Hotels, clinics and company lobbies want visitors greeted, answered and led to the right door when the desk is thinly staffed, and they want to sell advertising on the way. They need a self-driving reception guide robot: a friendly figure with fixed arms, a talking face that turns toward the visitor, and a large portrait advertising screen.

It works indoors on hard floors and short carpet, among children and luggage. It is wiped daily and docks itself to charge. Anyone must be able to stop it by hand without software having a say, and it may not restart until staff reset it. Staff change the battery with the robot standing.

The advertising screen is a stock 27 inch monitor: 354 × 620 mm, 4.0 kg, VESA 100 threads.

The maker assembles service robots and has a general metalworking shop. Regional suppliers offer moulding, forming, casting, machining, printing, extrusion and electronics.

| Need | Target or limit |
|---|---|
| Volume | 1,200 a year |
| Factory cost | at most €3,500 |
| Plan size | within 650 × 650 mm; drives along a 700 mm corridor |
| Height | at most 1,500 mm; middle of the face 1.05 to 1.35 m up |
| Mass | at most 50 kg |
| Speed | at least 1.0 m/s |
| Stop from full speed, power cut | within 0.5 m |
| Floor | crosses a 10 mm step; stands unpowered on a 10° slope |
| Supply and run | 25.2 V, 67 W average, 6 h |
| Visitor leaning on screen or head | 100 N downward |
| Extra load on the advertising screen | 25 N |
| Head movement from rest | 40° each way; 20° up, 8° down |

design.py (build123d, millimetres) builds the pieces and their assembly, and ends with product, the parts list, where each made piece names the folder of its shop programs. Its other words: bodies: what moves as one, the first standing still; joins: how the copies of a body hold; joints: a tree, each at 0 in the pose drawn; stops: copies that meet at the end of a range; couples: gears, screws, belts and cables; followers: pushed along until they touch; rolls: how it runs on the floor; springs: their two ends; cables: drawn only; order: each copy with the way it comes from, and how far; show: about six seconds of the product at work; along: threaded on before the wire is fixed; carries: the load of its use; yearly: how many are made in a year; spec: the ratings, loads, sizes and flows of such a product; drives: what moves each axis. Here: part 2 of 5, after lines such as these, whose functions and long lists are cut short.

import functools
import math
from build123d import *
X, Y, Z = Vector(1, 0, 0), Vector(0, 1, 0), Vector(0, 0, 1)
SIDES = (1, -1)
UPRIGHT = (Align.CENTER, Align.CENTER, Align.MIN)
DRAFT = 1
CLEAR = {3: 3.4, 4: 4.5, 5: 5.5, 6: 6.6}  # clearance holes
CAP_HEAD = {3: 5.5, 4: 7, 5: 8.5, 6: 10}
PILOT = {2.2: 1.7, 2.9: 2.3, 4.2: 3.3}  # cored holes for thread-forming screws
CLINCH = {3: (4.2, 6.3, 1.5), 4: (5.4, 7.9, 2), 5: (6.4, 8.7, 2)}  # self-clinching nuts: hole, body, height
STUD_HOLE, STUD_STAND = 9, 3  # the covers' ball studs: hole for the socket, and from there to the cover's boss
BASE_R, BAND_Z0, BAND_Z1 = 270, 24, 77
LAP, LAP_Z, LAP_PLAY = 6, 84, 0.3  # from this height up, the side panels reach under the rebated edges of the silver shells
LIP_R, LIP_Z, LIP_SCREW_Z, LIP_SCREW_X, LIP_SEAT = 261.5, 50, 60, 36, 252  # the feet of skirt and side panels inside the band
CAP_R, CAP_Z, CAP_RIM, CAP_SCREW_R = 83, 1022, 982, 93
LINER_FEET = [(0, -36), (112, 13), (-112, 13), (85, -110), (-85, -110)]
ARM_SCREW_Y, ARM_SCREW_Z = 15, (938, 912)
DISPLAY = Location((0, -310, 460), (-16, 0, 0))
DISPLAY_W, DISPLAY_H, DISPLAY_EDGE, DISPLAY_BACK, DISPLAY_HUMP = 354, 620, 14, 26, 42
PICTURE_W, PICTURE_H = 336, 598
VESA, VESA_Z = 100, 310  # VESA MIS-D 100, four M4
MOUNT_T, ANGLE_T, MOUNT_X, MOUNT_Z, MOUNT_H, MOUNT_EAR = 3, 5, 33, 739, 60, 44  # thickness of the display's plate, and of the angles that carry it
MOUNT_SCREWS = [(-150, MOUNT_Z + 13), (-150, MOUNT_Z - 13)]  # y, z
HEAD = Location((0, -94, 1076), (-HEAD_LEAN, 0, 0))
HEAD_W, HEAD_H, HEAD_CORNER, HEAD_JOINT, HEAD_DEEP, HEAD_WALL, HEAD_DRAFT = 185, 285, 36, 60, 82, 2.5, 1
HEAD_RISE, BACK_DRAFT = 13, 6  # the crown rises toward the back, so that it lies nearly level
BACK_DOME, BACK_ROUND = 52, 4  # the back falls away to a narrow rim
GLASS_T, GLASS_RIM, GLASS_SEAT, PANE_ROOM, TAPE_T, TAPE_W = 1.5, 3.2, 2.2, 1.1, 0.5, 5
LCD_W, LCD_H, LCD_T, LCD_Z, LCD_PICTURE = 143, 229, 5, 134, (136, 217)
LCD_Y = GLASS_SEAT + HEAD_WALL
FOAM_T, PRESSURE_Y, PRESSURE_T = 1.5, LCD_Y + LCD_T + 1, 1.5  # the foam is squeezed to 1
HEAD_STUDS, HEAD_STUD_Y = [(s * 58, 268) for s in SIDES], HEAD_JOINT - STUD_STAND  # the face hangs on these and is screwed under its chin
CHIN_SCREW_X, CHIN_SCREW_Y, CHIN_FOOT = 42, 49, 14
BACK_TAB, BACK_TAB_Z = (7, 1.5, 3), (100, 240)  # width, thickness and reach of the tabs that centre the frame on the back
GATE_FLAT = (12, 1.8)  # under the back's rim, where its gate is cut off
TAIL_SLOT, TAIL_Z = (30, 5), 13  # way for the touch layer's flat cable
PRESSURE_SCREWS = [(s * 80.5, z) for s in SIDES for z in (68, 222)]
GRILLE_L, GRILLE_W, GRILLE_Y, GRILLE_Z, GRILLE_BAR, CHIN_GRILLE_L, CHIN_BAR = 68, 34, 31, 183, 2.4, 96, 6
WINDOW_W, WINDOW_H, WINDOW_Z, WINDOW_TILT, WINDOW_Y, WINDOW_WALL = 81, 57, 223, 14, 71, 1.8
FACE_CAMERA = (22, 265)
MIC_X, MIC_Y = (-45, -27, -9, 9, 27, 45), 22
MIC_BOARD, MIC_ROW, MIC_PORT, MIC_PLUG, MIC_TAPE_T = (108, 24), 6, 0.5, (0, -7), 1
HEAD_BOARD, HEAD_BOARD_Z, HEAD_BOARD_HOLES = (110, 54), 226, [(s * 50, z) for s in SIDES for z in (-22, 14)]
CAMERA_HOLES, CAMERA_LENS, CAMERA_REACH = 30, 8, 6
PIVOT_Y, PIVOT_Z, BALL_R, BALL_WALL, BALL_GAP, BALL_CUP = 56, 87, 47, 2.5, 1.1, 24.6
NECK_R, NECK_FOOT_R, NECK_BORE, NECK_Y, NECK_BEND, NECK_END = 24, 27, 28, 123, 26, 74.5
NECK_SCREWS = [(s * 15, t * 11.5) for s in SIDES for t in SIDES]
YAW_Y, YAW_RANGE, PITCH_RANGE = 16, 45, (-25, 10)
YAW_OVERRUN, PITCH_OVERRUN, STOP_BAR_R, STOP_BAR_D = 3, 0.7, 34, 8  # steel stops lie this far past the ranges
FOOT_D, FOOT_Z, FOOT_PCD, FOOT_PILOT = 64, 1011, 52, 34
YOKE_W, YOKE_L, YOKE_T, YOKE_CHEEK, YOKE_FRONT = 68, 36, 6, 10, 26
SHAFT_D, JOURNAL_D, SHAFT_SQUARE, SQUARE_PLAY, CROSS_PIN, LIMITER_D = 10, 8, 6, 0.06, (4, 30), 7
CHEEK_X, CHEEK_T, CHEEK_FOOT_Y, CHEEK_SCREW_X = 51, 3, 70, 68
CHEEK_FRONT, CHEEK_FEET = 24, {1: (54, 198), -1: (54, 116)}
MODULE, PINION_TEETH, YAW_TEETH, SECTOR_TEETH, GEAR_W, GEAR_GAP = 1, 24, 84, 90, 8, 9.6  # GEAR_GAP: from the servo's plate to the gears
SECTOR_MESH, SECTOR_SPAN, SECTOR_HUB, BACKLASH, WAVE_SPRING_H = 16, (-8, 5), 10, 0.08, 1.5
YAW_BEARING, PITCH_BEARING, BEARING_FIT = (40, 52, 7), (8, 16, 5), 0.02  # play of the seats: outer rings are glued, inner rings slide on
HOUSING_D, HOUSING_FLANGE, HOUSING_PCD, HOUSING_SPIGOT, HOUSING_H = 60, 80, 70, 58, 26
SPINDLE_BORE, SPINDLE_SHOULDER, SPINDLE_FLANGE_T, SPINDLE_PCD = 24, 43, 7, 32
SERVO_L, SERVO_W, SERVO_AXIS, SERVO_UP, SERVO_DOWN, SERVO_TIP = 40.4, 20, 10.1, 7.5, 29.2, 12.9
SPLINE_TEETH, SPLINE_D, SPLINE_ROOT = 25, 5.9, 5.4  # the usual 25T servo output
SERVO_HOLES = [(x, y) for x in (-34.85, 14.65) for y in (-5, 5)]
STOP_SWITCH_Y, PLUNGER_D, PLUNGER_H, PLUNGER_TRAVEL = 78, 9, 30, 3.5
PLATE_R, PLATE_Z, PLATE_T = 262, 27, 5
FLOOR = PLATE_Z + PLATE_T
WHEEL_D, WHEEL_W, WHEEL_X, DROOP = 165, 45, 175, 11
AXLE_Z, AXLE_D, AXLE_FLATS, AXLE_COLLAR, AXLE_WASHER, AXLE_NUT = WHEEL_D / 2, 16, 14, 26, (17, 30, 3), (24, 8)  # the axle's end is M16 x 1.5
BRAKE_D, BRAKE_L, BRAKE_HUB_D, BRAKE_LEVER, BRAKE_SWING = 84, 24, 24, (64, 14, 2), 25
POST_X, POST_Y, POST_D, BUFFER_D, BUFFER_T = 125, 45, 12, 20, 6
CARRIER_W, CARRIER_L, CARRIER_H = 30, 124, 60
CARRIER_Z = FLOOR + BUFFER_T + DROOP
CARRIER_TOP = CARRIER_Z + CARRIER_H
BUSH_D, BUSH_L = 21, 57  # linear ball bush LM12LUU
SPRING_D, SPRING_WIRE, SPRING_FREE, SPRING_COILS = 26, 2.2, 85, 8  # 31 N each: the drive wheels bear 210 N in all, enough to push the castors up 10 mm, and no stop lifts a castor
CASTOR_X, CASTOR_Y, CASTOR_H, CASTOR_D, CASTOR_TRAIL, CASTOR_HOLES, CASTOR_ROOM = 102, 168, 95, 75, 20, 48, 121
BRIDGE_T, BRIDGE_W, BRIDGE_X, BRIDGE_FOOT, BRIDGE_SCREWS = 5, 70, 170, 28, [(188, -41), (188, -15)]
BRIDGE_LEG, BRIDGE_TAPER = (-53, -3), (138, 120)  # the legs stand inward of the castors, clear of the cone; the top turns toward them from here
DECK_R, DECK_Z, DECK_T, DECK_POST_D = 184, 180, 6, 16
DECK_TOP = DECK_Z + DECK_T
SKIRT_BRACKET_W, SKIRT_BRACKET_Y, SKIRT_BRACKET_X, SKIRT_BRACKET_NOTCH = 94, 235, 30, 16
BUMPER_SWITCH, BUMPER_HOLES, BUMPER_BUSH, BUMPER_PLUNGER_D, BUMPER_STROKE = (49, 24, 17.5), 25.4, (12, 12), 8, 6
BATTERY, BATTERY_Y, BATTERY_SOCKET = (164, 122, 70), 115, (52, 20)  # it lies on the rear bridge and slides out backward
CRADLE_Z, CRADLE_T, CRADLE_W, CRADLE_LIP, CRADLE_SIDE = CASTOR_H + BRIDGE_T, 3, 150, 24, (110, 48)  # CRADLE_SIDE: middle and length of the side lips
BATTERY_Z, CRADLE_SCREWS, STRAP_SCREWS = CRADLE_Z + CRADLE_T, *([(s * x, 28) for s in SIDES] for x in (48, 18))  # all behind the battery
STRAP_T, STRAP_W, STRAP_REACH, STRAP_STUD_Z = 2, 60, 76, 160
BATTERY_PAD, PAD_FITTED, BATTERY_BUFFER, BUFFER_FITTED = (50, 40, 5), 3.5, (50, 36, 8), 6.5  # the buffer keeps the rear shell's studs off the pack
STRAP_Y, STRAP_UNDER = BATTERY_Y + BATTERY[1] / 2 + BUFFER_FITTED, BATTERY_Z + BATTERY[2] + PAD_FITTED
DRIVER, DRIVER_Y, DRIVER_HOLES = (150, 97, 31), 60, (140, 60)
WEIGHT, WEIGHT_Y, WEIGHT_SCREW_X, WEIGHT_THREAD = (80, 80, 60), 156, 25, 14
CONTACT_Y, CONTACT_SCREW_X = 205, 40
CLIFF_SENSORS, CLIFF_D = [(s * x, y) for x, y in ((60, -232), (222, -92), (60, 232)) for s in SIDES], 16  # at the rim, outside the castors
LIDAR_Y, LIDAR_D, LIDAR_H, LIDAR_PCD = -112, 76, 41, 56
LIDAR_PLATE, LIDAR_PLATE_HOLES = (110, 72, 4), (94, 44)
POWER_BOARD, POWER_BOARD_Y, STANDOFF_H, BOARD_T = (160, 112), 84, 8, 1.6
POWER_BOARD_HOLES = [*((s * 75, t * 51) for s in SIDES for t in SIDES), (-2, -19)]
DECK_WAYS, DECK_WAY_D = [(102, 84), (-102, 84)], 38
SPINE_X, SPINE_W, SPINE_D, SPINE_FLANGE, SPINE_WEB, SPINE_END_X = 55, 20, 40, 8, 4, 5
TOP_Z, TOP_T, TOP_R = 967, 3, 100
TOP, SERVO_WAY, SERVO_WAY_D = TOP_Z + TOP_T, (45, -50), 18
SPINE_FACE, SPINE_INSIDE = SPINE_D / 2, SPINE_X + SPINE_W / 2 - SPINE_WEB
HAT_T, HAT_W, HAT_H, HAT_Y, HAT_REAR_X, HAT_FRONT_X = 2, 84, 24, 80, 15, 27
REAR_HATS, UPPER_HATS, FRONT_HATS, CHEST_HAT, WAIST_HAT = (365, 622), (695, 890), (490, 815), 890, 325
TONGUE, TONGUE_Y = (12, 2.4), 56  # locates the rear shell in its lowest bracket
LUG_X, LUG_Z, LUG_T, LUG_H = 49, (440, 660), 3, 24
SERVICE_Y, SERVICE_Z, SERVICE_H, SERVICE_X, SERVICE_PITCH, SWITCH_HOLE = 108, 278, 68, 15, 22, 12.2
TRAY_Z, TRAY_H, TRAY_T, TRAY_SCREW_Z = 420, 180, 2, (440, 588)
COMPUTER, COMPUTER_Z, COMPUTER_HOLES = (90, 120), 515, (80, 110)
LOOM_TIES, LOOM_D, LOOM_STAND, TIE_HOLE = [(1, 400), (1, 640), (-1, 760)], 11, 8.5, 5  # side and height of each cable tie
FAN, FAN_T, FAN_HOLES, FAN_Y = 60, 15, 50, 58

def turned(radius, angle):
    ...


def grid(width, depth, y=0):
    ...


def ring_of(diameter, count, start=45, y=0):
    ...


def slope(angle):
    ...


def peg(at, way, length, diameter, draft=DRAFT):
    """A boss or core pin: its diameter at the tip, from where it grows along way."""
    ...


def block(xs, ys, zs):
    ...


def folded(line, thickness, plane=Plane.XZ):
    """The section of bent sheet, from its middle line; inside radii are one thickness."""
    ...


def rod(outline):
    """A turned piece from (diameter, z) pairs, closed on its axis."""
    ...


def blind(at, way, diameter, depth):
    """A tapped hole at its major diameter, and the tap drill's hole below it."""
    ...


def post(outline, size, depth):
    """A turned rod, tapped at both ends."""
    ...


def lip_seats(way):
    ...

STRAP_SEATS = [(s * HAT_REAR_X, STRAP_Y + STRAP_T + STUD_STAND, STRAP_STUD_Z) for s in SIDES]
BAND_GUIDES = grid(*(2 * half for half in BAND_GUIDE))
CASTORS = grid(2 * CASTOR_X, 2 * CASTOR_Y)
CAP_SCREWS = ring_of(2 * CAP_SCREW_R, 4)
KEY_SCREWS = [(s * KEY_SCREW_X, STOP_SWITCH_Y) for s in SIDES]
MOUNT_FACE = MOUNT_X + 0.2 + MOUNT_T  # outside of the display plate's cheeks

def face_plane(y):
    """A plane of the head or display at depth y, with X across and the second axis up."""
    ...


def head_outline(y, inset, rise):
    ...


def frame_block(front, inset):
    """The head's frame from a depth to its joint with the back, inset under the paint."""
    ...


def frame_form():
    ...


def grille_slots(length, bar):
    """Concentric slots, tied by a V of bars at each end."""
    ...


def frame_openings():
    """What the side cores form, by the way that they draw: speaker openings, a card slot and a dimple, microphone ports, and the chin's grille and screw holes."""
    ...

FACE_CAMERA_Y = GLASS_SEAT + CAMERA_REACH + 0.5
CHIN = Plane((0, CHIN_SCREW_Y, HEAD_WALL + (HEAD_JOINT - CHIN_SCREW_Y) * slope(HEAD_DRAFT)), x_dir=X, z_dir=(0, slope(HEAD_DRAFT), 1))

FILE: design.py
def make_head_frame():
    posts = [(x, PRESSURE_Y, z) for x, z in PRESSURE_SCREWS]
    studs = [(FACE_CAMERA[0] + s * CAMERA_HOLES / 2, FACE_CAMERA_Y, FACE_CAMERA[1]) for s in SIDES]
    with BuildPart() as room:
        add(frame_block(LCD_Y, HEAD_WALL))
        add([peg((x, HEAD_STUD_Y, z), -Y, HEAD_JOINT, STUD_HOLE + 6.2, 0.55) for x, z in HEAD_STUDS], mode=Mode.SUBTRACT)
        add([peg(p, -Y, 10, 6.2) for p in posts] + [peg(p, -Y, 10, 4.6) for p in studs], mode=Mode.SUBTRACT)
        with BuildSketch(face_plane(LCD_Y)):  # rim that locates the face panel
            with Locations((0, LCD_Z)):
                Rectangle(LCD_W + 3.4, LCD_H + 3.4)
                Rectangle(LCD_W + 0.6, LCD_H + 0.6, mode=Mode.SUBTRACT)
                Rectangle(LCD_W + 10, LCD_H - 60, mode=Mode.SUBTRACT)
                Rectangle(LCD_W - 60, LCD_H + 10, mode=Mode.SUBTRACT)
        extrude(amount=-3, mode=Mode.SUBTRACT)
    with BuildPart() as frame:
        add(frame_form())
        add(room.part, mode=Mode.SUBTRACT)
        with BuildSketch(face_plane(LCD_Y)):
            with Locations((0, LCD_Z)):
                RectangleRounded(*LCD_PICTURE, 1)
            with Locations(FACE_CAMERA):
                Circle(CAMERA_LENS / 2 + 0.2)
            with Locations((0, TAIL_Z)):
                SlotOverall(*TAIL_SLOT)
        extrude(amount=LCD_Y, mode=Mode.SUBTRACT)
        add([peg((x, HEAD_STUD_Y, z), -Y, HAT_T, STUD_HOLE, 0) for x, z in HEAD_STUDS], mode=Mode.SUBTRACT)
        add([peg(p, -Y, p[1] - GLASS_SEAT, PILOT[2.9], 0) for p in posts] + [peg(p, -Y, p[1] - GLASS_SEAT, PILOT[2.2], 0) for p in studs], mode=Mode.SUBTRACT)
        add([cut for cuts in frame_openings().values() for cut in cuts], mode=Mode.SUBTRACT)
        add(block((-7, 7), (HEAD_JOINT - 0.4, HEAD_JOINT), (-1, 2 * HEAD_WALL)), mode=Mode.SUBTRACT)  # pry notch
    return frame.part


WINDOW = Plane((0, WINDOW_Y, WINDOW_Z), x_dir=-X, z_dir=(0, *turned(1, WINDOW_TILT)))
REAR_CAMERA_Y = WINDOW_Y - 9.5
BALL_OPENING = 2 * math.sqrt((BALL_R + BALL_GAP) ** 2 - (HEAD_DEEP - HEAD_WALL - PIVOT_Y) ** 2)


def window_tub(depth=0):
    with BuildPart() as recess:
        with BuildSketch(face_plane(HEAD_DEEP)):
            with Locations((0, WINDOW_Z)):
                RectangleRounded(WINDOW_W - 2 * depth, WINDOW_H - 2 * depth, 8 - depth)
        extrude(amount=25, taper=3 * DRAFT)
        split(bisect_by=WINDOW.offset(depth - WINDOW_WALL))
    return recess.part


@functools.cache
def back_form(depth=0):
    """A flat middle, and one section that runs all round it: along the sides and turned about the corners."""
    half_x, half_z = HEAD_W / 2 - HEAD_CORNER, (HEAD_H + HEAD_RISE) / 2 - HEAD_CORNER
    rim, high = HEAD_CORNER - depth, HEAD_DEEP - HEAD_JOINT
    with BuildSketch() as section:
        Polygon((0, HEAD_JOINT), (rim, HEAD_JOINT), (rim - high * slope(BACK_DRAFT), HEAD_DEEP), (0, HEAD_DEEP + 1), align=None)
        with Locations((0, HEAD_DEEP - BACK_DOME)):
            Circle(BACK_DOME - depth, mode=Mode.INTERSECT)
        fillet(section.vertices().sort_by(Axis.X)[-2], BACK_ROUND - depth)
    with BuildPart() as form:
        add(block((-half_x, half_x), (HEAD_JOINT, HEAD_DEEP - depth), (HEAD_CORNER, HEAD_CORNER + 2 * half_z)))
        for k, (x, z) in enumerate(((half_x, -half_z), (-half_x, -half_z), (-half_x, half_z), (half_x, half_z))):
            corner = Vector(x, 0, HEAD_CORNER + half_z + z)
            face = (Pos(corner) * Rot(0, 90 * k, 0) * section.sketch).face()
            revolve(face, Axis(corner, Y), 90)
            extrude(face, 2 * (half_z, half_x)[k % 2], dir=Z.rotate(Axis.Y, 90 * k))
    return form.part


CHEEK_SCREWS = [(s * CHEEK_SCREW_X, CHEEK_FOOT_Y, z) for s in SIDES for z in CHEEK_FEET[s]]


def back_openings():
    return [window_tub(), peg((0, HEAD_DEEP, PIVOT_Z), -Y, HEAD_WALL, BALL_OPENING - 2.4, 25)]


def make_head_back():
    studs, wall = [(x, HEAD_JOINT, z) for x, z in HEAD_STUDS], back_form(HEAD_WALL / 2)
    inside, (width, thickness, reach) = HEAD_W / 2 - HEAD_WALL, BACK_TAB
    with BuildPart() as tabs:
        with BuildSketch(face_plane(HEAD_JOINT - reach)):
            with Locations(*[(s * (inside + 1 - width / 2), z) for s in SIDES for z in BACK_TAB_Z]):
                Rectangle(width, thickness)
        extrude(amount=HEAD_JOINT - HEAD_DEEP, taper=-0.55)
        add(wall + block((LAP_PLAY - inside, inside - LAP_PLAY), (HEAD_JOINT - reach, HEAD_JOINT), (HEAD_CORNER, HEAD_H - HEAD_CORNER)), mode=Mode.INTERSECT)
    with BuildPart() as back:
        add(back_form())
        add(back_form(HEAD_WALL), mode=Mode.SUBTRACT)
        add(block((-GATE_FLAT[0] / 2, GATE_FLAT[0] / 2), (HEAD_JOINT, HEAD_JOINT + GATE_FLAT[1]), (0, HEAD_WALL / 2)))
        add([*tabs.solids(), *(peg(p, Y, 30, d) & wall for d, seats in ((6.2, CHEEK_SCREWS), (7.2, studs)) for p in seats)])
        add([peg(p, Y, 30, PILOT[screw] + 0.1, -0.55) & back_form(HEAD_WALL - 0.5) for screw, seats in ((2.9, CHEEK_SCREWS), (4.2, studs)) for p in seats] + back_openings(), mode=Mode.SUBTRACT)
    return back.part


def make_rear_window():
    """A smoked tub in the back of the head, with a camera behind its sloping floor."""
    studs = [(s * CAMERA_HOLES / 2, REAR_CAMERA_Y, WINDOW_Z) for s in SIDES]
    with BuildPart() as window:
        add(window_tub())
        add([peg(p, Y, WINDOW_Y - REAR_CAMERA_Y, 4.6) for p in studs])
        add([window_tub(WINDOW_WALL), *(peg(p, Y, 7.5, PILOT[2.2], 0) for p in studs)], mode=Mode.SUBTRACT)
    return window.part


def make_speaker_grille():
    """Z points out of the head."""
    slots = grille_slots(GRILLE_L, GRILLE_BAR)
    with BuildPart() as grille:
        with BuildSketch():
            SlotOverall(GRILLE_L, GRILLE_W)
            add(slots, mode=Mode.SUBTRACT)
        extrude(amount=-HEAD_WALL)
        with BuildSketch(Plane.XY.offset(-HEAD_WALL)):  # flange inside the wall
            SlotOverall(GRILLE_L + 5, GRILLE_W + 5)
            SlotOverall(GRILLE_L - 4, GRILLE_W - 4, mode=Mode.SUBTRACT)
        extrude(amount=-1.8)
    return grille.part


HEAD_BOARD_POSTS = [(x, HEAD_BOARD_Z + z) for x, z in HEAD_BOARD_HOLES]


def make_pressure_plate():
    with BuildPart() as plate:
        with BuildSketch(face_plane(PRESSURE_Y)) as outline:
            with Locations((0, LCD_Z)):
                Rectangle(LCD_W - 3, LCD_H)
            with Locations(*[(0, z) for _, z in PRESSURE_SCREWS[:2]]):
                Rectangle(2 * PRESSURE_SCREWS[0][0] + 11, 12)
            fillet(outline.vertices(), 3)
            with Locations((0, LCD_Z + 30)):  # way for the panel's flat cable
                SlotOverall(40, 10, mode=Mode.SUBTRACT)
            with Locations(*PRESSURE_SCREWS):
                Circle(CLEAR[3] / 2, mode=Mode.SUBTRACT)
            with Locations(*HEAD_BOARD_POSTS):
                Circle(CLINCH_D / 2, mode=Mode.SUBTRACT)
        extrude(amount=-PRESSURE_T)
    return plate.part


def make_panel_foam():
    with BuildPart() as foam:
        with BuildSketch():
            RectangleRounded(LCD_W - 6, LCD_H - 6, 4)
            RectangleRounded(LCD_W - 22, LCD_H - 22, 3, mode=Mode.SUBTRACT)
        extrude(amount=FOAM_T)
    return foam.part


def make_glass_tape():  # the cover glass's bed
    with BuildPart() as tape:
        with BuildSketch():
            for inset, mode in ((GLASS_RIM, Mode.ADD), (GLASS_RIM + TAPE_W, Mode.SUBTRACT)):
                RectangleRounded(HEAD_W - 2 * inset, HEAD_H - 2 * inset, HEAD_CORNER - inset, mode=mode)
        extrude(amount=TAPE_T)
    return tape.part


def make_microphone_tape():  # it seals each microphone to its own port
    with BuildPart() as tape:
        with BuildSketch():
            RectangleRounded(*MIC_BOARD, 2)
            with Locations(*[(x, MIC_ROW) for x in MIC_X]):
                Circle(1.5, mode=Mode.SUBTRACT)
        extrude(amount=MIC_TAPE_T)
    return tape.part


def bare_board(size, holes, diameter=3.2):
    with BuildPart() as board:
        with BuildSketch():
            Rectangle(*size)
            with Locations(*holes):
                Circle(diameter / 2, mode=Mode.SUBTRACT)
        extrude(amount=BOARD_T)
    return board.part


def make_microphone_board():  # six microphones that hear through it
    return bare_board(MIC_BOARD, [(x, MIC_ROW) for x in MIC_X], MIC_PORT)


def make_head_board():  # speaker amplifiers and the head's supplies
    return bare_board(HEAD_BOARD, HEAD_BOARD_HOLES)


def make_power_board():  # fuse, stop relays, brake output, converters and base controller
    return bare_board(POWER_BOARD, POWER_BOARD_HOLES)


# ---------------------------------------------------------------- neck and head axes


def in_head(x, y, z):
    return (HEAD * Location((x, y, z))).position


HEAD_BACKWARD, HEAD_UP = (in_head(*way) - in_head(0, 0, 0) for way in (Y, Z))
PIVOT = in_head(0, PIVOT_Y, PIVOT_Z)
NECK_FACE = Plane(in_head(0, NECK_END, PIVOT_Z), x_dir=X, z_dir=-HEAD_BACKWARD)
FOOT_SCREWS = ring_of(FOOT_PCD, 4, y=YAW_Y)
PILOT_DEEP, FOOT_THREAD, NECK_THREAD = 3, 6, 10


def neck_run(top_r, foot_r, past_end, past_foot):
    """Round stock along the neck's line: out of the ball, through the bend and down to the cap."""
    bend_y, bend_z = NECK_Y - NECK_BEND, PIVOT_Z - NECK_BEND
    knee = in_head(0, NECK_Y, bend_z)
    drop = (knee.Z - CAP_Z) / HEAD_UP.Z
    with BuildPart() as run:
        with BuildSketch(Plane(in_head(0, bend_y, PIVOT_Z), x_dir=X, z_dir=HEAD_BACKWARD)) as section:
            Circle(top_r)
        disc = section.sketch.face()
        revolve(axis=Axis(in_head(0, bend_y, bend_z), -X), revolution_arc=90)
        extrude(disc, bend_y - NECK_END + past_end, dir=-HEAD_BACKWARD)
        down = Plane(knee, x_dir=X, z_dir=-HEAD_UP)
        add(Solid.make_cone(top_r, top_r + (foot_r - top_r) * (1 + past_foot / drop), drop + past_foot, down) if foot_r > top_r else Solid.make_cylinder(top_r, drop + past_foot, down))
    return run.part


def neck_form(stock=0):
    """The neck without its bore; stock lies on both end faces of the casting."""
    with BuildPart() as form:
        add(neck_run(NECK_R, NECK_FOOT_R, stock, 12))
        split(bisect_by=Plane.XY.offset(FOOT_Z + 2))
        add(Pos(0, YAW_Y) * rod([(FOOT_D, FOOT_Z - stock), (FOOT_D, CAP_Z - 1), (NECK_BORE, CAP_Z)]))
    return form.part


def neck_bore(past=0):
    return neck_run(NECK_BORE / 2, NECK_BORE / 2, past + 1, past + 17)


def make_neck():
    with BuildPart() as neck:
        add(neck_form())
        add(neck_bore(), mode=Mode.SUBTRACT)
        add(peg((0, YAW_Y, FOOT_Z), Z, PILOT_DEEP, FOOT_PILOT, 0), mode=Mode.SUBTRACT)  # pilot and screw holes
        add([blind((*p, FOOT_Z), Z, 4, FOOT_THREAD) for p in FOOT_SCREWS] + [blind(NECK_FACE.from_local_coords(p), HEAD_BACKWARD, 4, NECK_THREAD) for p in NECK_SCREWS], mode=Mode.SUBTRACT)
    return neck.part


BALL_FLOOR = NECK_END - PIVOT_Y  # from the pivot to the neck's face


def ball_form(depth=0):
    """Half a ball about the pivot, with a cup for the neck's end. Z runs toward the neck."""
    with BuildPart() as form:
        Sphere(BALL_R - depth, arc_size1=0, align=None)
        add(peg((0, 0, BALL_FLOOR - depth), Z, BALL_R, 2 * (BALL_CUP + depth), 0.5), mode=Mode.SUBTRACT)
        add(peg((0, 0, math.sqrt(BALL_R**2 - (BALL_CUP + 1.2) ** 2) - 2.4 * depth), Z, BALL_R, 2 * BALL_R, 0), mode=Mode.SUBTRACT)
    return form.part


def make_neck_ball():
    with BuildPart() as ball:
        add(ball_form())
        add(ball_form(BALL_WALL), mode=Mode.SUBTRACT)
        with Locations((0, 0, BALL_FLOOR)):
            Hole(SPINDLE_BORE / 2 + 1)
            with Locations(*NECK_SCREWS):
                Hole(LIMITER_D / 2, BALL_WALL)
        with BuildSketch(Plane.YZ):  # ways for the pitch shaft
            Trapezoid(SHAFT_D + 4, SHAFT_D / 2 + 1, 80, align=(Align.CENTER, Align.MIN))
        extrude(amount=BALL_R, both=True, mode=Mode.SUBTRACT)
    return ball.part


YOKE_BACK = BALL_FLOOR - BALL_WALL
YOKE_SECTION = [(s * x, z) for s, points in ((1, 1), (-1, -1)) for x, z in [(YOKE_W / 2, YOKE_BACK), (YOKE_W / 2, YOKE_FRONT - PIVOT_Y), (YOKE_W / 2 - YOKE_CHEEK, YOKE_FRONT - PIVOT_Y), (YOKE_W / 2 - YOKE_CHEEK, YOKE_BACK - YOKE_T)][::points]]
CROSS_PIN_X = (YOKE_W - YOKE_CHEEK) / 2


def make_pitch_yoke():
    """A length of channel, in the ball's frame; its legs meet the stop bars."""
    with BuildPart() as yoke:
        with BuildSketch(Plane.XZ):
            Polygon(*YOKE_SECTION, align=None)
        extrude(amount=YOKE_L / 2, both=True)
        Cylinder(SHAFT_D / 2, YOKE_W, rotation=(0, 90, 0), mode=Mode.SUBTRACT)
        with Locations((0, 0, YOKE_BACK)):
            Hole(SPINDLE_BORE / 2)
            with Locations(*NECK_SCREWS):
                Hole(CLEAR[4] / 2)
        add(peg((CROSS_PIN_X, -YOKE_L / 2, 0), Y, YOKE_L, CROSS_PIN[0], 0), mode=Mode.SUBTRACT)
    return yoke.part


BEARING_FLANGE = (18, 1.1)
BEARING_X, SECTOR_X = CHEEK_X - BEARING_FLANGE[1], CHEEK_X + GEAR_GAP
SHAFT_SHOULDER = BEARING_X - 0.1
SHAFT_ENDS = (-BEARING_X - PITCH_BEARING[2] - 1, SECTOR_X + GEAR_W - 0.3)
JOURNAL, SHANK, M3_THREAD = JOURNAL_D - BEARING_FIT, SHAFT_D - BEARING_FIT, 7
SHAFT_OUTLINE = [(JOURNAL - 1, SHAFT_ENDS[0]), (JOURNAL, SHAFT_ENDS[0] + 0.5), (JOURNAL, -SHAFT_SHOULDER), (SHANK - 0.6, -SHAFT_SHOULDER), (SHANK, 0.3 - SHAFT_SHOULDER),
                 (SHANK, SHAFT_SHOULDER - 0.3), (SHANK - 0.6, SHAFT_SHOULDER), (JOURNAL, SHAFT_SHOULDER), (JOURNAL, SHAFT_ENDS[1] - 0.5), (JOURNAL - 1, SHAFT_ENDS[1])]


def make_pitch_shaft():
    """Along Z, with a hole for the yoke's cross pin and a square for the sector."""
    with BuildPart() as shaft:
        add(rod(SHAFT_OUTLINE))
        with BuildSketch(Plane.XY.offset(SECTOR_X)):
            Circle(SHAFT_D)
            Rectangle(*[SHAFT_SQUARE - SQUARE_PLAY] * 2, rotation=SECTOR_MESH, mode=Mode.SUBTRACT)
        extrude(amount=GEAR_W, mode=Mode.SUBTRACT)
        add([peg((0, -SHAFT_D, CROSS_PIN_X), Y, 2 * SHAFT_D, CROSS_PIN[0], 0), blind((0, 0, SHAFT_ENDS[1]), -Z, 3, M3_THREAD)], mode=Mode.SUBTRACT)
    return shaft.part


def about_pivot(radius, angle):
    """y and z in the head, at an angle forward from straight up."""
    return PIVOT_Y - radius * math.sin(math.radians(angle)), PIVOT_Z + radius * math.cos(math.radians(angle))


PITCH_SERVO = Plane((CHEEK_X, *about_pivot(MODULE * (PINION_TEETH + SECTOR_TEETH) / 2 + 0.1, SECTOR_MESH)), x_dir=-Z, z_dir=X)
PITCH_SEAT = PITCH_BEARING[1] + BEARING_FIT
LEG_ANGLE = math.degrees(math.asin((YOKE_L + STOP_BAR_D) / 2 / STOP_BAR_R))  # from the middle of a leg to a bar that touches it
STOP_BARS = [about_pivot(STOP_BAR_R, 90 - end + way * (LEG_ANGLE + PITCH_OVERRUN)) for end, way in zip(PITCH_RANGE, SIDES)]
STOP_BAR_OUTLINE, STOP_BAR_THREAD = [(STOP_BAR_D - 1, -CHEEK_X), (STOP_BAR_D, 0.5 - CHEEK_X), (STOP_BAR_D, CHEEK_X - 0.5), (STOP_BAR_D - 1, CHEEK_X)], 9


def make_stop_bar():  # it also ties the cheeks together
    return post(STOP_BAR_OUTLINE, 4, STOP_BAR_THREAD)


def servo_window():
    with BuildSketch() as window:
        with Locations((SERVO_AXIS - SERVO_L / 2, 0)):
            Rectangle(SERVO_L + 0.5, SERVO_W + 0.5)
        with Locations(*SERVO_HOLES):
            Circle(1.5)
    return window.sketch


def pitch_cheek(side):
    low, high = CHEEK_FEET[side]
    middle, foot = CHEEK_X + CHEEK_T / 2, CHEEK_FOOT_Y - CHEEK_T / 2
    with BuildPart() as cheek:
        add(extrude(folded([(side * middle, CHEEK_FRONT), (side * middle, foot), (side * (CHEEK_SCREW_X + 6), foot)], CHEEK_T, Plane.XY.offset(low - 7)), high - low + 14, dir=Z, mode=Mode.PRIVATE))
        add(block((side * (CHEEK_X - 1), side * 90), (CHEEK_FOOT_Y - 2 * CHEEK_T, 90), (low + 7, high - 7)), mode=Mode.SUBTRACT)
        add(block((side * CHEEK_X, side * (CHEEK_X + CHEEK_T)), (CHEEK_FOOT_Y - 2 * CHEEK_T, CHEEK_FOOT_Y - 1), (low + 11, high - 11)))
        leg = folded([(side * middle, low - 5), (side * middle, CHEEK_T / 2), (side * (CHIN_SCREW_X - 7), CHEEK_T / 2)], CHEEK_T, Plane(CHIN.origin, x_dir=X, z_dir=-CHIN.y_dir))  # down to the chin's screw
        extrude(leg, CHIN_FOOT / 2, both=True)
        add(peg(CHIN.from_local_coords((side * CHIN_SCREW_X, 0)), CHIN.z_dir, CHEEK_T, CLINCH[3][0], 0), mode=Mode.SUBTRACT)
        add([peg((side * CHEEK_X, PIVOT_Y, PIVOT_Z), X * side, CHEEK_T, PITCH_SEAT, 0), *(peg((side * CHEEK_SCREW_X, CHEEK_FOOT_Y, z), -Y, CHEEK_T, CLEAR[3], 0) for z in (low, high))], mode=Mode.SUBTRACT)
        add([peg((side * CHEEK_X, *p), X * side, CHEEK_T, CLEAR[4], 0) for p in STOP_BARS], mode=Mode.SUBTRACT)
        if side > 0:
            extrude(PITCH_SERVO * servo_window(), CHEEK_T, mode=Mode.SUBTRACT)
    return cheek.part


def make_servo_cheek():
    return pitch_cheek(1)


def make_idle_cheek():
    return pitch_cheek(-1)


@functools.cache
def toothed(teeth, first=0, last=None):
    """Involute teeth of 20 degrees, number 0 on +X; a sector if only some are asked for."""
    pitch, pressure = MODULE * teeth / 2, math.radians(20)
    base, root, tip = pitch * math.cos(pressure), pitch - 1.25 * MODULE, pitch + MODULE
    involute = lambda a: math.tan(a) - a
    half = lambda r: math.degrees((math.pi / 2 - BACKLASH / MODULE) / teeth + involute(pressure) - involute(math.acos(min(base / r, 1))))
    numbers = range(first, teeth if last is None else last + 1)
    with BuildSketch() as outline:
        with BuildLine():
            ends = []
            for k in numbers:
                flanks = [[turned(r, 360 / teeth * k + s * half(r)) for r in (root, pitch, tip)] for s in (-1, 1)]
                for flank in flanks:
                    ThreePointArc(*flank)
                Line(flanks[0][2], flanks[1][2])
                ends.append((flanks[0][0], flanks[1][0]))
            for (_, a), (b, _) in zip(ends, ends[1:] + ends[:1] * (last is None)):
                Line(a, b)
            if last is not None:
                Polyline(ends[-1][1], turned(SECTOR_HUB - 1, 360 / teeth * last + 80), turned(SECTOR_HUB - 1, 360 / teeth * first - 80), ends[0][0])
        make_face()
    return outline.sketch


def spline_corners(play=0):
    return [turned(((SPLINE_D, SPLINE_ROOT)[k % 2] + play) / 2, 180 * k / SPLINE_TEETH) for k in range(2 * SPLINE_TEETH)]


PINION_RECESS, PINION_WEB, SPLINE_PLAY = 10, SERVO_TIP - GEAR_GAP + 0.2, 0.04


def make_servo_pinion():
    """Z runs away from the servo; washer and screw lie in the recess."""
    with BuildPart() as pinion:
        extrude(toothed(PINION_TEETH), GEAR_W)
        add(peg((0, 0, PINION_WEB), Z, GEAR_W, PINION_RECESS, 0), mode=Mode.SUBTRACT)
        with BuildSketch():
            Polygon(*spline_corners(SPLINE_PLAY), align=None)
        extrude(amount=PINION_WEB, mode=Mode.SUBTRACT)
    return pinion.part


def make_pitch_sector():
    """Z runs out along the shaft; the tooth on +X meshes in the drawn pose, +Y lies forward."""
    with BuildPart() as sector:
        with BuildSketch():
            add(toothed(SECTOR_TEETH, *SECTOR_SPAN))
            Circle(SECTOR_HUB)
            Rectangle(SHAFT_SQUARE, SHAFT_SQUARE, mode=Mode.SUBTRACT)
        extrude(amount=GEAR_W)
    return sector.part


GEAR_TOP = TOP - GEAR_GAP
LOWER_BEARING_Z, UPPER_BEARING_Z = TOP_Z + 1, TOP + HOUSING_H - YAW_BEARING[2]
GEAR_SCREWS, GEAR_THREAD = ring_of(SPINDLE_PCD, 4), 9.5
GEAR_HUB_D, GEAR_HUB_H = YAW_BEARING[0] + 4, LOWER_BEARING_Z - WAVE_SPRING_H - GEAR_TOP
GEAR_INSIDE = [(SPINDLE_BORE + 3, -GEAR_W), (SPINDLE_BORE, 1.5 - GEAR_W), (SPINDLE_BORE, 0), (YAW_BEARING[0] + 0.05, 0), (YAW_BEARING[0] + 0.05, GEAR_HUB_H - 0.4), (YAW_BEARING[0] + 0.85, GEAR_HUB_H)]
YAW_SERVO = Plane((0, YAW_Y - MODULE * (PINION_TEETH + YAW_TEETH) / 2 - 0.1, TOP), x_dir=X, z_dir=-Z)
YAW_DOG = (0, HOUSING_PCD / 2)  # an M5 cap screw in the gear, whose head meets those of the housing's screws
YAW_STOP_ANGLE = YAW_RANGE + YAW_OVERRUN + 2 * math.degrees(math.asin(CAP_HEAD[5] / HOUSING_PCD))
HOUSING_SCREWS = [turned(HOUSING_PCD / 2, 90 + a) for a in (YAW_STOP_ANGLE, -YAW_STOP_ANGLE, 180)]


def make_yaw_gear():
    """The spindle's end stands on z = 0; the hub carries the bearings' wave spring."""
    with BuildPart() as gear:
        extrude(toothed(YAW_TEETH), -GEAR_W)
        Cylinder(GEAR_HUB_D / 2, GEAR_HUB_H, align=UPRIGHT)
        add(rod(GEAR_INSIDE), mode=Mode.SUBTRACT)
        add([peg((*p, 0), -Z, GEAR_W, d, 0) for d, places in ((CLEAR[4], GEAR_SCREWS), (5, [YAW_DOG])) for p in places], mode=Mode.SUBTRACT)
    return gear.part


HOUSING_FLANGE_T, HOUSING_LIP, HOUSING_SEAT = 8, YAW_BEARING[1] - 3, YAW_BEARING[1] + BEARING_FIT
HOUSING_OUTSIDE = [(HOUSING_SPIGOT - 1, TOP_Z), (HOUSING_SPIGOT, TOP_Z + 0.5), (HOUSING_SPIGOT, TOP), (HOUSING_FLANGE, TOP), (HOUSING_FLANGE, TOP + HOUSING_FLANGE_T), (HOUSING_D, TOP + HOUSING_FLANGE_T), (HOUSING_D, TOP + HOUSING_H - 0.5), (HOUSING_D - 1, TOP + HOUSING_H)]
HOUSING_INSIDE = [(HOUSING_SEAT + 1, TOP_Z), (HOUSING_SEAT, TOP_Z + 0.5), (HOUSING_SEAT, LOWER_BEARING_Z + YAW_BEARING[2]), (HOUSING_LIP, LOWER_BEARING_Z + YAW_BEARING[2]),
                  (HOUSING_LIP, UPPER_BEARING_Z), (HOUSING_SEAT, UPPER_BEARING_Z), (HOUSING_SEAT, TOP + HOUSING_H - 0.5), (HOUSING_SEAT + 1, TOP + HOUSING_H)]


def make_yaw_housing():
    with BuildPart() as housing:
        add(rod(HOUSING_OUTSIDE))
        add(rod(HOUSING_INSIDE), mode=Mode.SUBTRACT)
        add([peg((*p, TOP), Z, HOUSING_FLANGE_T, 5, 0) for p in HOUSING_SCREWS], mode=Mode.SUBTRACT)
    return housing.part


SPINDLE_FLANGE_Z, SPINDLE_SEAT = FOOT_Z - SPINDLE_FLANGE_T, YAW_BEARING[0] - BEARING_FIT
SPINDLE_OUTSIDE = [(SPINDLE_SEAT - 1, GEAR_TOP), (SPINDLE_SEAT, GEAR_TOP + 0.5), (SPINDLE_SEAT, TOP + HOUSING_H), (SPINDLE_SHOULDER, TOP + HOUSING_H), (SPINDLE_SHOULDER, SPINDLE_FLANGE_Z),
                   (FOOT_D, SPINDLE_FLANGE_Z), (FOOT_D, FOOT_Z), (FOOT_PILOT - 0.1, FOOT_Z), (FOOT_PILOT - 0.1, FOOT_Z + 2), (FOOT_PILOT - 1.1, FOOT_Z + 2.5)]


def make_yaw_spindle():
    with BuildPart() as spindle:
        add(rod(SPINDLE_OUTSIDE))
        add(peg((0, 0, GEAR_TOP), Z, 60, SPINDLE_BORE, 0), mode=Mode.SUBTRACT)
        add([peg((*p, SPINDLE_FLANGE_Z), Z, SPINDLE_FLANGE_T, CLEAR[4], 0) for p in ring_of(FOOT_PCD, 4)] + [blind((*p, GEAR_TOP), Z, 4, GEAR_THREAD) for p in GEAR_SCREWS], mode=Mode.SUBTRACT)
    return spindle.part



CLINCH_D, STOP_SWITCH_HOLE = CLINCH[3][0], 16.2
POSTS = grid(2 * POST_X, 2 * POST_Y)
BRIDGES, DECK_POSTS = [(0, s * CASTOR_Y) for s in SIDES], [(0, -CASTOR_Y)]
BRIDGE_HOLES = [(s * x, y) for s in SIDES for x, y in BRIDGE_SCREWS]
BRIDGE_FEET = [(x, t * (CASTOR_Y + y)) for t in SIDES for x, y in BRIDGE_HOLES]
BRACKET_TURNS = (90, 180, 270)
BRACKET_FEET = [tuple(Vector(s * SKIRT_BRACKET_X, SKIRT_BRACKET_Y).rotate(Axis.Z, turn))[:2] for turn in BRACKET_TURNS for s in SIDES]
CRADLE_FEET, STRAP_FEET = ([(x, CASTOR_Y + y) for x, y in screws] for screws in (CRADLE_SCREWS, STRAP_SCREWS))
DRIVER_FEET = grid(*DRIVER_HOLES, DRIVER_Y)
WEIGHT_FEET = [(s * WEIGHT_SCREW_X, WEIGHT_Y) for s in SIDES]
CONTACT_FEET = [(s * CONTACT_SCREW_X, CONTACT_Y) for s in SIDES]
SPINE_END_Y = SPINE_FACE - SPINE_END_X
SPINE_ENDS = grid(2 * (SPINE_X + SPINE_END_X), 2 * SPINE_END_Y)
LIDAR_FEET = ring_of(LIDAR_PCD, 3, 90, LIDAR_Y)
LIDAR_PLATE_FEET = grid(*LIDAR_PLATE_HOLES, LIDAR_Y)
BOARD_FEET = [(x, y + POWER_BOARD_Y) for x, y in POWER_BOARD_HOLES]
BUMPER_SCREWS = [(s * BUMPER_HOLES / 2, 0) for s in SIDES]
PLATE_TAPS = {5: BRIDGE_FEET + BRACKET_FEET + BAND_GUIDES, 4: DRIVER_FEET + CONTACT_FEET + grid(BUMPER_HOLES, 2 * SKIRT_BRACKET_Y)}
DECK_TAPS = {4: LINER_FEET + LIDAR_PLATE_FEET, 3: BOARD_FEET}


def holes_at(*rows):
    """A sketch of round holes, from (diameter, places) rows."""
    with BuildSketch() as holes:
        for diameter, places in rows:
            with Locations(*places):
                Circle(diameter / 2)
    return holes.sketch


def make_base_plate():
    with BuildPart() as plate:
        with BuildSketch():
            Circle(PLATE_R)
            with GridLocations(2 * WHEEL_X, 0, 2, 1):
                RectangleRounded(WHEEL_W + 10, WHEEL_D + 7, 8, mode=Mode.SUBTRACT)
            with GridLocations(2 * (WHEEL_X + HUB_HALF), 0, 2, 1):
                RectangleRounded(2 * (BRAKE_L + 3), BRAKE_D + 6, 5, mode=Mode.SUBTRACT)
            with GridLocations(2 * POST_X, 0, 2, 1):  # a motor drops out through these, with its nut
                RectangleRounded(2 * (POST_X - WHEEL_X - AXLE_END + 4), AXLE_WASHER[1] + 8, 5, mode=Mode.SUBTRACT)
            with Locations((0, CONTACT_Y)):
                SlotOverall(44, 14, mode=Mode.SUBTRACT)
            add(holes_at((CASTOR_ROOM, CASTORS), (CLEAR[6], POSTS + WEIGHT_FEET), (CLIFF_D, CLIFF_SENSORS), *PLATE_TAPS.items()), mode=Mode.SUBTRACT)
        extrude(amount=PLATE_T)
    return plate.part

def make_deck():
    with BuildPart() as deck:
        with BuildSketch():
            Circle(DECK_R)
            add(holes_at((CLEAR[6], POSTS + DECK_POSTS), (CLEAR[5], SPINE_ENDS), (DECK_WAY_D, DECK_WAYS), (LIDAR_D + 3, [(0, LIDAR_Y)]), *DECK_TAPS.items()), mode=Mode.SUBTRACT)
        extrude(amount=DECK_T)
    return deck.part


POST_OUTLINE = [(POST_D - 1, FLOOR), (POST_D, FLOOR + 0.5), (POST_D, DECK_Z - 0.5), (POST_D - 1, DECK_Z)]
DECK_POST_OUTLINE = [(DECK_POST_D - 1, CASTOR_H + BRIDGE_T), (DECK_POST_D, CASTOR_H + BRIDGE_T + 0.5), (DECK_POST_D, DECK_Z - 0.5), (DECK_POST_D - 1, DECK_Z)]
POST_THREAD = 15


def make_guide_post():
    return post(POST_OUTLINE, 6, POST_THREAD)


def make_deck_post():
    return post(DECK_POST_OUTLINE, 6, POST_THREAD)


AXLE_SLOT = (AXLE_FLATS + 0.1, AXLE_Z + AXLE_D / 2 - CARRIER_Z)
BUSH_SEAT, POST_WAY = BUSH_D + BEARING_FIT, POST_D + 2


def make_wheel_carrier():
    """It stands on z = 0. The axle's flats go up the slot, and its nut draws its collar against the outer face."""
    with BuildPart() as carrier:
        Box(CARRIER_W, CARRIER_L, CARRIER_H, align=UPRIGHT)
        Box(CARRIER_W, *AXLE_SLOT, align=UPRIGHT, mode=Mode.SUBTRACT)
        with GridLocations(0, 2 * POST_Y, 1, 2):
            add(rod([(BUSH_SEAT + 1, 0), (BUSH_SEAT, 0.5), (BUSH_SEAT, BUSH_L), (POST_WAY, BUSH_L), (POST_WAY, CARRIER_H)]), mode=Mode.SUBTRACT)
    return carrier.part


def flat_plate(size, *rows):
    with BuildPart() as plate:
        with BuildSketch():
            RectangleRounded(*size[:2], 5)
            add(holes_at(*rows), mode=Mode.SUBTRACT)
        extrude(amount=size[2])
    return plate.part


def make_lidar_plate():
    """It hangs under the deck, so the lidar comes out downward."""
    return flat_plate(LIDAR_PLATE, (CLEAR[4], grid(*LIDAR_PLATE_HOLES)), (CLEAR[3], ring_of(LIDAR_PCD, 3, 90)), (24, [(0, 0)]))


def make_wheel_spring():
    with BuildPart() as spring:
        with BuildSketch():
            Circle(SPRING_D / 2)
            Circle(SPRING_D / 2 - SPRING_WIRE, mode=Mode.SUBTRACT)
        extrude(amount=DECK_Z - CARRIER_TOP)
    return spring.part


def hat_section(foot, width, height, thickness, plane):
    """A hat whose feet lie on the plane's first axis and reach to foot; width and height are outside."""
    half = [(foot, thickness / 2), ((width - thickness) / 2, thickness / 2), ((width - thickness) / 2, height - thickness / 2)]
    return folded([*half, *((-x, y) for x, y in reversed(half))], thickness, plane)


def drilled(*rows, plane=Plane.XY):
    """Holes right through, along the plane's normal."""
    return [peg(plane.from_local_coords((*p, -200)), plane.z_dir, 400, diameter, 0) for diameter, places in rows for p in places]


CASTOR_SCREWS = [(s * CASTOR_X + x, y) for s in SIDES for x, y in grid(CASTOR_HOLES, CASTOR_HOLES)]


def make_castor_bridge():
    """It stands on z = 0, and +Y points away from the robot's middle."""
    knee, toe = BRIDGE_X - 2 * BRIDGE_T - 2, BRIDGE_X + BRIDGE_FOOT
    half = [(BRIDGE_TAPER[1], -BRIDGE_W / 2), (knee, BRIDGE_LEG[0]), (toe, BRIDGE_LEG[0]), (toe, BRIDGE_LEG[1]), (knee, BRIDGE_LEG[1]), (BRIDGE_TAPER[0], BRIDGE_W / 2)]
    with BuildPart() as bridge:
        extrude(hat_section(toe, 2 * BRIDGE_X, CASTOR_H + BRIDGE_T - FLOOR, BRIDGE_T, Plane.XZ), BRIDGE_W, both=True)
        with BuildSketch() as plan:
            Polygon(*half, *((-x, y) for x, y in reversed(half)), align=None)
            fillet([corner for corner in plan.vertices() if abs(corner.X) != knee], 5)
        extrude(amount=CASTOR_H, mode=Mode.INTERSECT)
        add(drilled((CLEAR[5], BRIDGE_HOLES + CRADLE_SCREWS), (5, CASTOR_SCREWS + STRAP_SCREWS), (CLEAR[6], [(0, 0)])), mode=Mode.SUBTRACT)
    return bridge.part


def make_skirt_bracket():
    """Drawn on the base plate, facing +Y. The front one carries a bumper switch, whose plunger passes through the notch."""
    up = LIP_SEAT - HAT_T / 2
    with BuildPart() as bracket:
        extrude(folded([(SKIRT_BRACKET_Y - 9, FLOOR + HAT_T / 2), (up, FLOOR + HAT_T / 2), (up, LIP_SCREW_Z + 8)], HAT_T, Plane.YZ), SKIRT_BRACKET_W / 2, both=True)
        add(block((-SKIRT_BRACKET_NOTCH / 2, SKIRT_BRACKET_NOTCH / 2), (up - 3 * HAT_T, LIP_R), (FLOOR, BAND_Z1)), mode=Mode.SUBTRACT)
        add(drilled(*((d, [(s * x, SKIRT_BRACKET_Y) for s in SIDES]) for d, x in ((CLEAR[5], SKIRT_BRACKET_X), (CLEAR[4], BUMPER_HOLES / 2)))), mode=Mode.SUBTRACT)
        add([peg(p, -Y, HAT_T, CLINCH[4][0], 0) for p in lip_seats(Y)], mode=Mode.SUBTRACT)
    return bracket.part


CRADLE_END = CASTOR_Y + BRIDGE_W / 2


def make_battery_cradle():
    """A lip in front and one at each side locate the battery."""
    floor, side, front = CRADLE_Z + CRADLE_T / 2, (BATTERY[0] + CRADLE_T) / 2 + 0.5, BATTERY_Y - (BATTERY[1] + CRADLE_T) / 2
    with BuildPart() as cradle:
        extrude(folded([(front, floor + CRADLE_LIP), (front, floor), (CRADLE_END, floor)], CRADLE_T, Plane.YZ), CRADLE_W / 2, both=True)
        extrude(folded([(side, floor + CRADLE_LIP), (side, floor), (-side, floor), (-side, floor + CRADLE_LIP)], CRADLE_T, face_plane(CRADLE_SIDE[0])), CRADLE_SIDE[1] / 2, both=True)
        add(drilled((5, CRADLE_FEET), (CLEAR[5], STRAP_FEET)), mode=Mode.SUBTRACT)
    return cradle.part


def make_battery_strap():
    """It presses the battery down and forward through two pads, and carries the rear shell's lowest studs."""
    back, top, foot = STRAP_Y + STRAP_T / 2, STRAP_UNDER + STRAP_T / 2, BATTERY_Z + STRAP_T / 2
    with BuildPart() as strap:
        extrude(folded([(back - STRAP_REACH, top), (back, top), (back, foot), (CRADLE_END, foot)], STRAP_T, Plane.YZ), STRAP_W / 2, both=True)
        add(drilled((CLEAR[5], STRAP_FEET)) + [peg((x, STRAP_Y, z), Y, STRAP_T, STUD_HOLE, 0) for x, _, z in STRAP_SEATS], mode=Mode.SUBTRACT)
    return strap.part


def foam_pad(width, height, thickness):
    with BuildPart() as pad:
        with BuildSketch():
            RectangleRounded(width, height, 4)
        extrude(amount=thickness)
    return pad.part


def make_battery_pad():
    return foam_pad(*BATTERY_PAD)


def make_battery_buffer():
    return foam_pad(*BATTERY_BUFFER)


def make_trim_weight():
    """Between the rear castors, against the display's pull."""
    with BuildPart() as weight:
        Box(*WEIGHT, align=UPRIGHT)
        add([blind((x, 0, 0), Z, 6, WEIGHT_THREAD) for x, _ in WEIGHT_FEET], mode=Mode.SUBTRACT)
    return weight.part


def spine_section():
    """A channel, with its web toward +X."""
    with BuildSketch() as section:
        Rectangle(SPINE_W, SPINE_D)
        with Locations((SPINE_W / 2 - SPINE_WEB, 0)):
            RectangleRounded(2 * SPINE_W, SPINE_D - 2 * SPINE_FLANGE, 6, align=(Align.MAX, Align.CENTER), mode=Mode.SUBTRACT)
        fillet([corner for corner in section.vertices() if abs(corner.X) > SPINE_W / 2 - 1], 1)
    return section.sketch


SPINE_L, SPINE_THREAD, SHOULDER_THREAD = TOP_Z - DECK_TOP, 19, 10
SPINE_LEVELS = sorted({*REAR_HATS, *UPPER_HATS, *FRONT_HATS, CHEST_HAT, WAIST_HAT, SERVICE_Z, *TRAY_SCREW_Z, *LUG_Z, MOUNT_Z + MOUNT_EAR, MOUNT_Z - MOUNT_EAR})
# Where each M5 thread begins, and its way in
FLANGE_TAPS = [((0, s * SPINE_FACE, z - DECK_TOP), -Y * s) for s in SIDES for z in SPINE_LEVELS]
END_TAPS = [((SPINE_END_X, s * SPINE_END_Y, z), way) for s in SIDES for z, way in ((0, Z), (SPINE_L, -Z))]
SHOULDER_TAPS = [((SPINE_W / 2, s * ARM_SCREW_Y, z - DECK_TOP), -X) for s in SIDES for z in ARM_SCREW_Z]
TIE_HOLES = [(SPINE_W / 2, 0, z - DECK_TOP) for _, z in LOOM_TIES]


def make_spine():
    """Its holes, measured from its foot, set the height of all that hangs on it. Both flanges have them, so one piece serves left and right."""
    with BuildPart() as spine:
        extrude(spine_section(), SPINE_L)
        add([peg(at, way, SPINE_FACE, 5, 0) for at, way in FLANGE_TAPS] + [peg(at, -X, SPINE_WEB, TIE_HOLE, 0) for at in TIE_HOLES], mode=Mode.SUBTRACT)
        add([blind(at, way, 5, depth) for taps, depth in ((END_TAPS, SPINE_THREAD), (SHOULDER_TAPS, SHOULDER_THREAD)) for at, way in taps], mode=Mode.SUBTRACT)
    return spine.part


HOUSING_FEET = [(x, y + YAW_Y) for x, y in HOUSING_SCREWS]


def make_top_plate():
    with BuildPart() as plate:
        with BuildSketch():
            Circle(TOP_R)
            add(holes_at((HOUSING_SPIGOT + 0.3, [(0, YAW_Y)]), (CLEAR[5], HOUSING_FEET), (CLEAR[5], SPINE_ENDS), (CLEAR[4], CAP_SCREWS), (4, KEY_SCREWS), (STOP_SWITCH_HOLE, [(0, STOP_SWITCH_Y)]), (SERVO_WAY_D, [SERVO_WAY])), mode=Mode.SUBTRACT)
        extrude(amount=TOP_T)
        extrude(YAW_SERVO.offset(TOP_Z) * servo_window(), TOP_T, mode=Mode.SUBTRACT)
    return plate.part


SPINE_HOLES = [(s * SPINE_X, 0) for s in SIDES]


def spine_hat(reach, height):
    """A hat on the back of the spine that reaches to y, about z = 0."""
    with BuildPart() as hat:
        extrude(hat_section(SPINE_X + SPINE_W / 2, HAT_W, reach - SPINE_FACE, HAT_T, Plane((0, SPINE_FACE, 0))), height / 2, both=True)
        add(drilled((CLEAR[5], SPINE_HOLES), plane=Plane.XZ), mode=Mode.SUBTRACT)
    return hat.part


def make_shell_bracket():
    with BuildPart() as bracket:
        add(spine_hat(HAT_Y, HAT_H))
        add(drilled((STUD_HOLE, [(s * HAT_REAR_X, 0) for s in SIDES]), (CLINCH[4][0], [(s * HAT_FRONT_X, 0) for s in SIDES]), plane=Plane.XZ), mode=Mode.SUBTRACT)
        with BuildSketch(face_plane(HAT_Y)):
            Rectangle(TONGUE[0] + 1.2, TONGUE[1] + 1.2)
        extrude(amount=HAT_T, mode=Mode.SUBTRACT)
    return bracket.part


SERVICE_HOLES = [(s * SERVICE_X, row * SERVICE_PITCH) for row in (1, 0, -1) for s in SIDES]


def make_service_panel():
    with BuildPart() as panel:
        add(spine_hat(SERVICE_Y, SERVICE_H))
        add(drilled((SWITCH_HOLE, SERVICE_HOLES), plane=Plane.XZ), mode=Mode.SUBTRACT)
    return panel.part


COMPUTER_POSTS = grid(*COMPUTER_HOLES, COMPUTER_Z)
TRAY_SCREWS = [(s * SPINE_X, z) for z in TRAY_SCREW_Z for s in SIDES]
FAN_SCREWS = grid(FAN_HOLES, FAN_HOLES, FAN_Y)


def make_computer_tray():
    back, shelf = SPINE_FACE + TRAY_T / 2, TRAY_Z - TRAY_T / 2
    with BuildPart() as tray:
        extrude(folded([(FAN_Y + FAN / 2 + 2, shelf), (back, shelf), (back, TRAY_Z + TRAY_H)], TRAY_T, Plane.YZ), FAN / 2 + 4, both=True)
        with BuildSketch(face_plane(SPINE_FACE)):
            with Locations((0, TRAY_Z + TRAY_H)):
                RectangleRounded(2 * SPINE_X + SPINE_W, TRAY_H - 8, 4, align=(Align.CENTER, Align.MAX))
        extrude(amount=-TRAY_T)
        add([peg((x, SPINE_FACE, z), Y, TRAY_T, d, 0) for d, places in ((CLEAR[5], TRAY_SCREWS), (CLINCH_D, COMPUTER_POSTS)) for x, z in places], mode=Mode.SUBTRACT)
        add([peg((*p, TRAY_Z), -Z, TRAY_T, d, 0) for d, places in ((FAN - 8, [(0, FAN_Y)]), (CLINCH_D, FAN_SCREWS)) for p in places], mode=Mode.SUBTRACT)
    return tray.part


def make_display_bracket():
    """An angle on the front of the left spine, about z = 0; its cheek passes through the front shell."""
    cheek, back, tip = MOUNT_X - ANGLE_T / 2, -SPINE_FACE - ANGLE_T / 2, MOUNT_SCREWS[0][0] - 9
    with BuildPart() as bracket:
        extrude(folded([(cheek, tip), (cheek, back), (SPINE_X, back)], ANGLE_T, Plane.XY), MOUNT_H / 2, both=True)
        with BuildSketch(Plane.XZ.offset(SPINE_FACE)):
            with Locations((SPINE_X, 0)):
                RectangleRounded(SPINE_W, 2 * MOUNT_EAR + 20, 3)
            add(holes_at((CLEAR[5], [(SPINE_X, s * MOUNT_EAR) for s in SIDES])), mode=Mode.SUBTRACT)
        extrude(amount=ANGLE_T)
        add([peg((MOUNT_X, y, z - MOUNT_Z), -X, ANGLE_T, CLINCH[5][0], 0) for y, z in MOUNT_SCREWS], mode=Mode.SUBTRACT)
    return bracket.part


VESA_HOLES = grid(VESA, VESA, VESA_Z)


def make_display_plate():
    """The plate on the display's back, in the display's frame; its cheeks lie outside the bracket's."""
    cheek, back = MOUNT_FACE - MOUNT_T / 2, DISPLAY_HUMP + MOUNT_T / 2
    with BuildPart() as plate:
        extrude(folded([(cheek, back + 48), (cheek, back), (-cheek, back), (-cheek, back + 48)], MOUNT_T, Plane.XY.offset(VESA_Z)), MOUNT_H / 2 + 2, both=True)
        with BuildSketch(face_plane(DISPLAY_HUMP)):
            with Locations((0, VESA_Z)):
                with GridLocations(0, VESA + 2, 1, 2):
                    RectangleRounded(VESA + 34, 30, 4)
                Rectangle(2 * (cheek - 1.5 * MOUNT_T), VESA)
        extrude(amount=-MOUNT_T)
        add([peg((x, DISPLAY_HUMP, z), Y, MOUNT_T, d, 0) for d, places in ((CLEAR[4], VESA_HOLES), (24, [(0, VESA_Z)])) for x, z in places], mode=Mode.SUBTRACT)
        add([peg((DISPLAY.inverse() * Location((-50, *p))).position, X, 100, CLEAR[5], 0) for p in MOUNT_SCREWS], mode=Mode.SUBTRACT)
    return plate.part


# ---------------------------------------------------------------- bought parts


def make_display():
    """A 27 inch monitor on its side, with its back cover, connector lid and keys."""
    half = DISPLAY_W / 2
    with BuildPart() as display:
        with BuildSketch(face_plane(0)):
            RectangleRounded(DISPLAY_W, DISPLAY_H, 3, align=(Align.CENTER, Align.MIN))
        extrude(amount=-DISPLAY_EDGE)
        for y, x, z0, z1 in ((DISPLAY_EDGE, half - 2, 2, DISPLAY_H - 2), (DISPLAY_BACK, half - 45, 45, DISPLAY_H - 45)):
            with BuildSketch(face_plane(y)):
                with Locations((0, (z0 + z1) / 2)):
                    Rectangle(2 * x, z1 - z0)
        loft()
        with BuildSketch(Plane.XY.offset(VESA_Z)):  # the hump over the boards
            Polygon((-130, DISPLAY_EDGE), (75, DISPLAY_EDGE), (75, DISPLAY_HUMP), (-85, DISPLAY_HUMP), align=None)
        extrude(amount=197, both=True)
        with BuildSketch(Plane.XY.offset(VESA_Z + 3)):  # the lid over the connectors
            Polygon((79, DISPLAY_EDGE), (half - 3, DISPLAY_EDGE), (half - 3, DISPLAY_EDGE + 4), (130, DISPLAY_BACK + 6), (79, DISPLAY_HUMP - 4), align=None)
        extrude(amount=184, both=True)
        for end in SIDES:  # wedges above and below the hump
            with BuildSketch(Plane.YZ.offset(-5)):
                Polygon(*[(y, VESA_Z + end * z) for y, z in ((DISPLAY_EDGE, 197), (DISPLAY_HUMP, 197), (DISPLAY_BACK - 5, 280), (DISPLAY_EDGE, 280))][::end], align=None)
            extrude(amount=-80)
            with BuildSketch(Plane.XY.offset(VESA_Z + 3 + end * 184)):  # the hump's flank, beyond the lid
                Polygon((75, DISPLAY_BACK), (92, DISPLAY_BACK), (75, DISPLAY_HUMP), align=None)
            extrude(amount=end * 13 - 3)
        with BuildSketch(Plane.YZ.offset(-5)):  # scoop under the hump
            Polygon((DISPLAY_EDGE + 2, VESA_Z - 197), (DISPLAY_EDGE + 2, 42), (DISPLAY_EDGE + 6, 22), (DISPLAY_HUMP, 22), (DISPLAY_HUMP, VESA_Z - 197), align=None)
        extrude(amount=75, mode=Mode.SUBTRACT)
        add(block((79, 110), (DISPLAY_BACK, DISPLAY_HUMP), (VESA_Z - 42, VESA_Z + 42)), mode=Mode.SUBTRACT)  # the lid's cable notch
        sunk = [(x, 23, z, 13) for x, z in ((100, 470), (144, 392), (144, 229), (100, 147))] + [(s * 122, 22, 84, 7) for s in SIDES]
        add([peg((x, y, z), Y, 25, d, 0) for x, y, z, d in sunk], mode=Mode.SUBTRACT)
        seats = [((x, y, z), Y) for x, y, z, _ in sunk] + [((s * half, 8, z), X * s) for s in SIDES for z in (90, 230, 390, 530)]
        add([screw("TAPPING 2.9x6.5").moved(stand(*seat)) for seat in seats])  # the screws of lid, back and rim
        add([peg((161, DISPLAY_EDGE, z), Y, 6, 6.5, 0) for z in range(528, 581, 13)])
        add([peg((x, DISPLAY_HUMP, z), -Y, 10, 4, 0) for x, z in VESA_HOLES] + [block((-PICTURE_W / 2, PICTURE_W / 2), (0, 2), (12, 12 + PICTURE_H))], mode=Mode.SUBTRACT)
    return display.part


def make_display_glass():
    return block((PANE_ROOM - PICTURE_W / 2, PICTURE_W / 2 - PANE_ROOM), (0.8, 2), (12 + PANE_ROOM, 12 + PICTURE_H - PANE_ROOM))


def make_face_glass():
    with BuildPart() as glass:
        extrude(head_outline(GLASS_SEAT - TAPE_T, GLASS_RIM, 0), GLASS_T, dir=-Y)
    return glass.part


def make_face_panel():
    return block((-LCD_W / 2, LCD_W / 2), (LCD_Y, LCD_Y + LCD_T), (LCD_Z - LCD_H / 2, LCD_Z + LCD_H / 2))
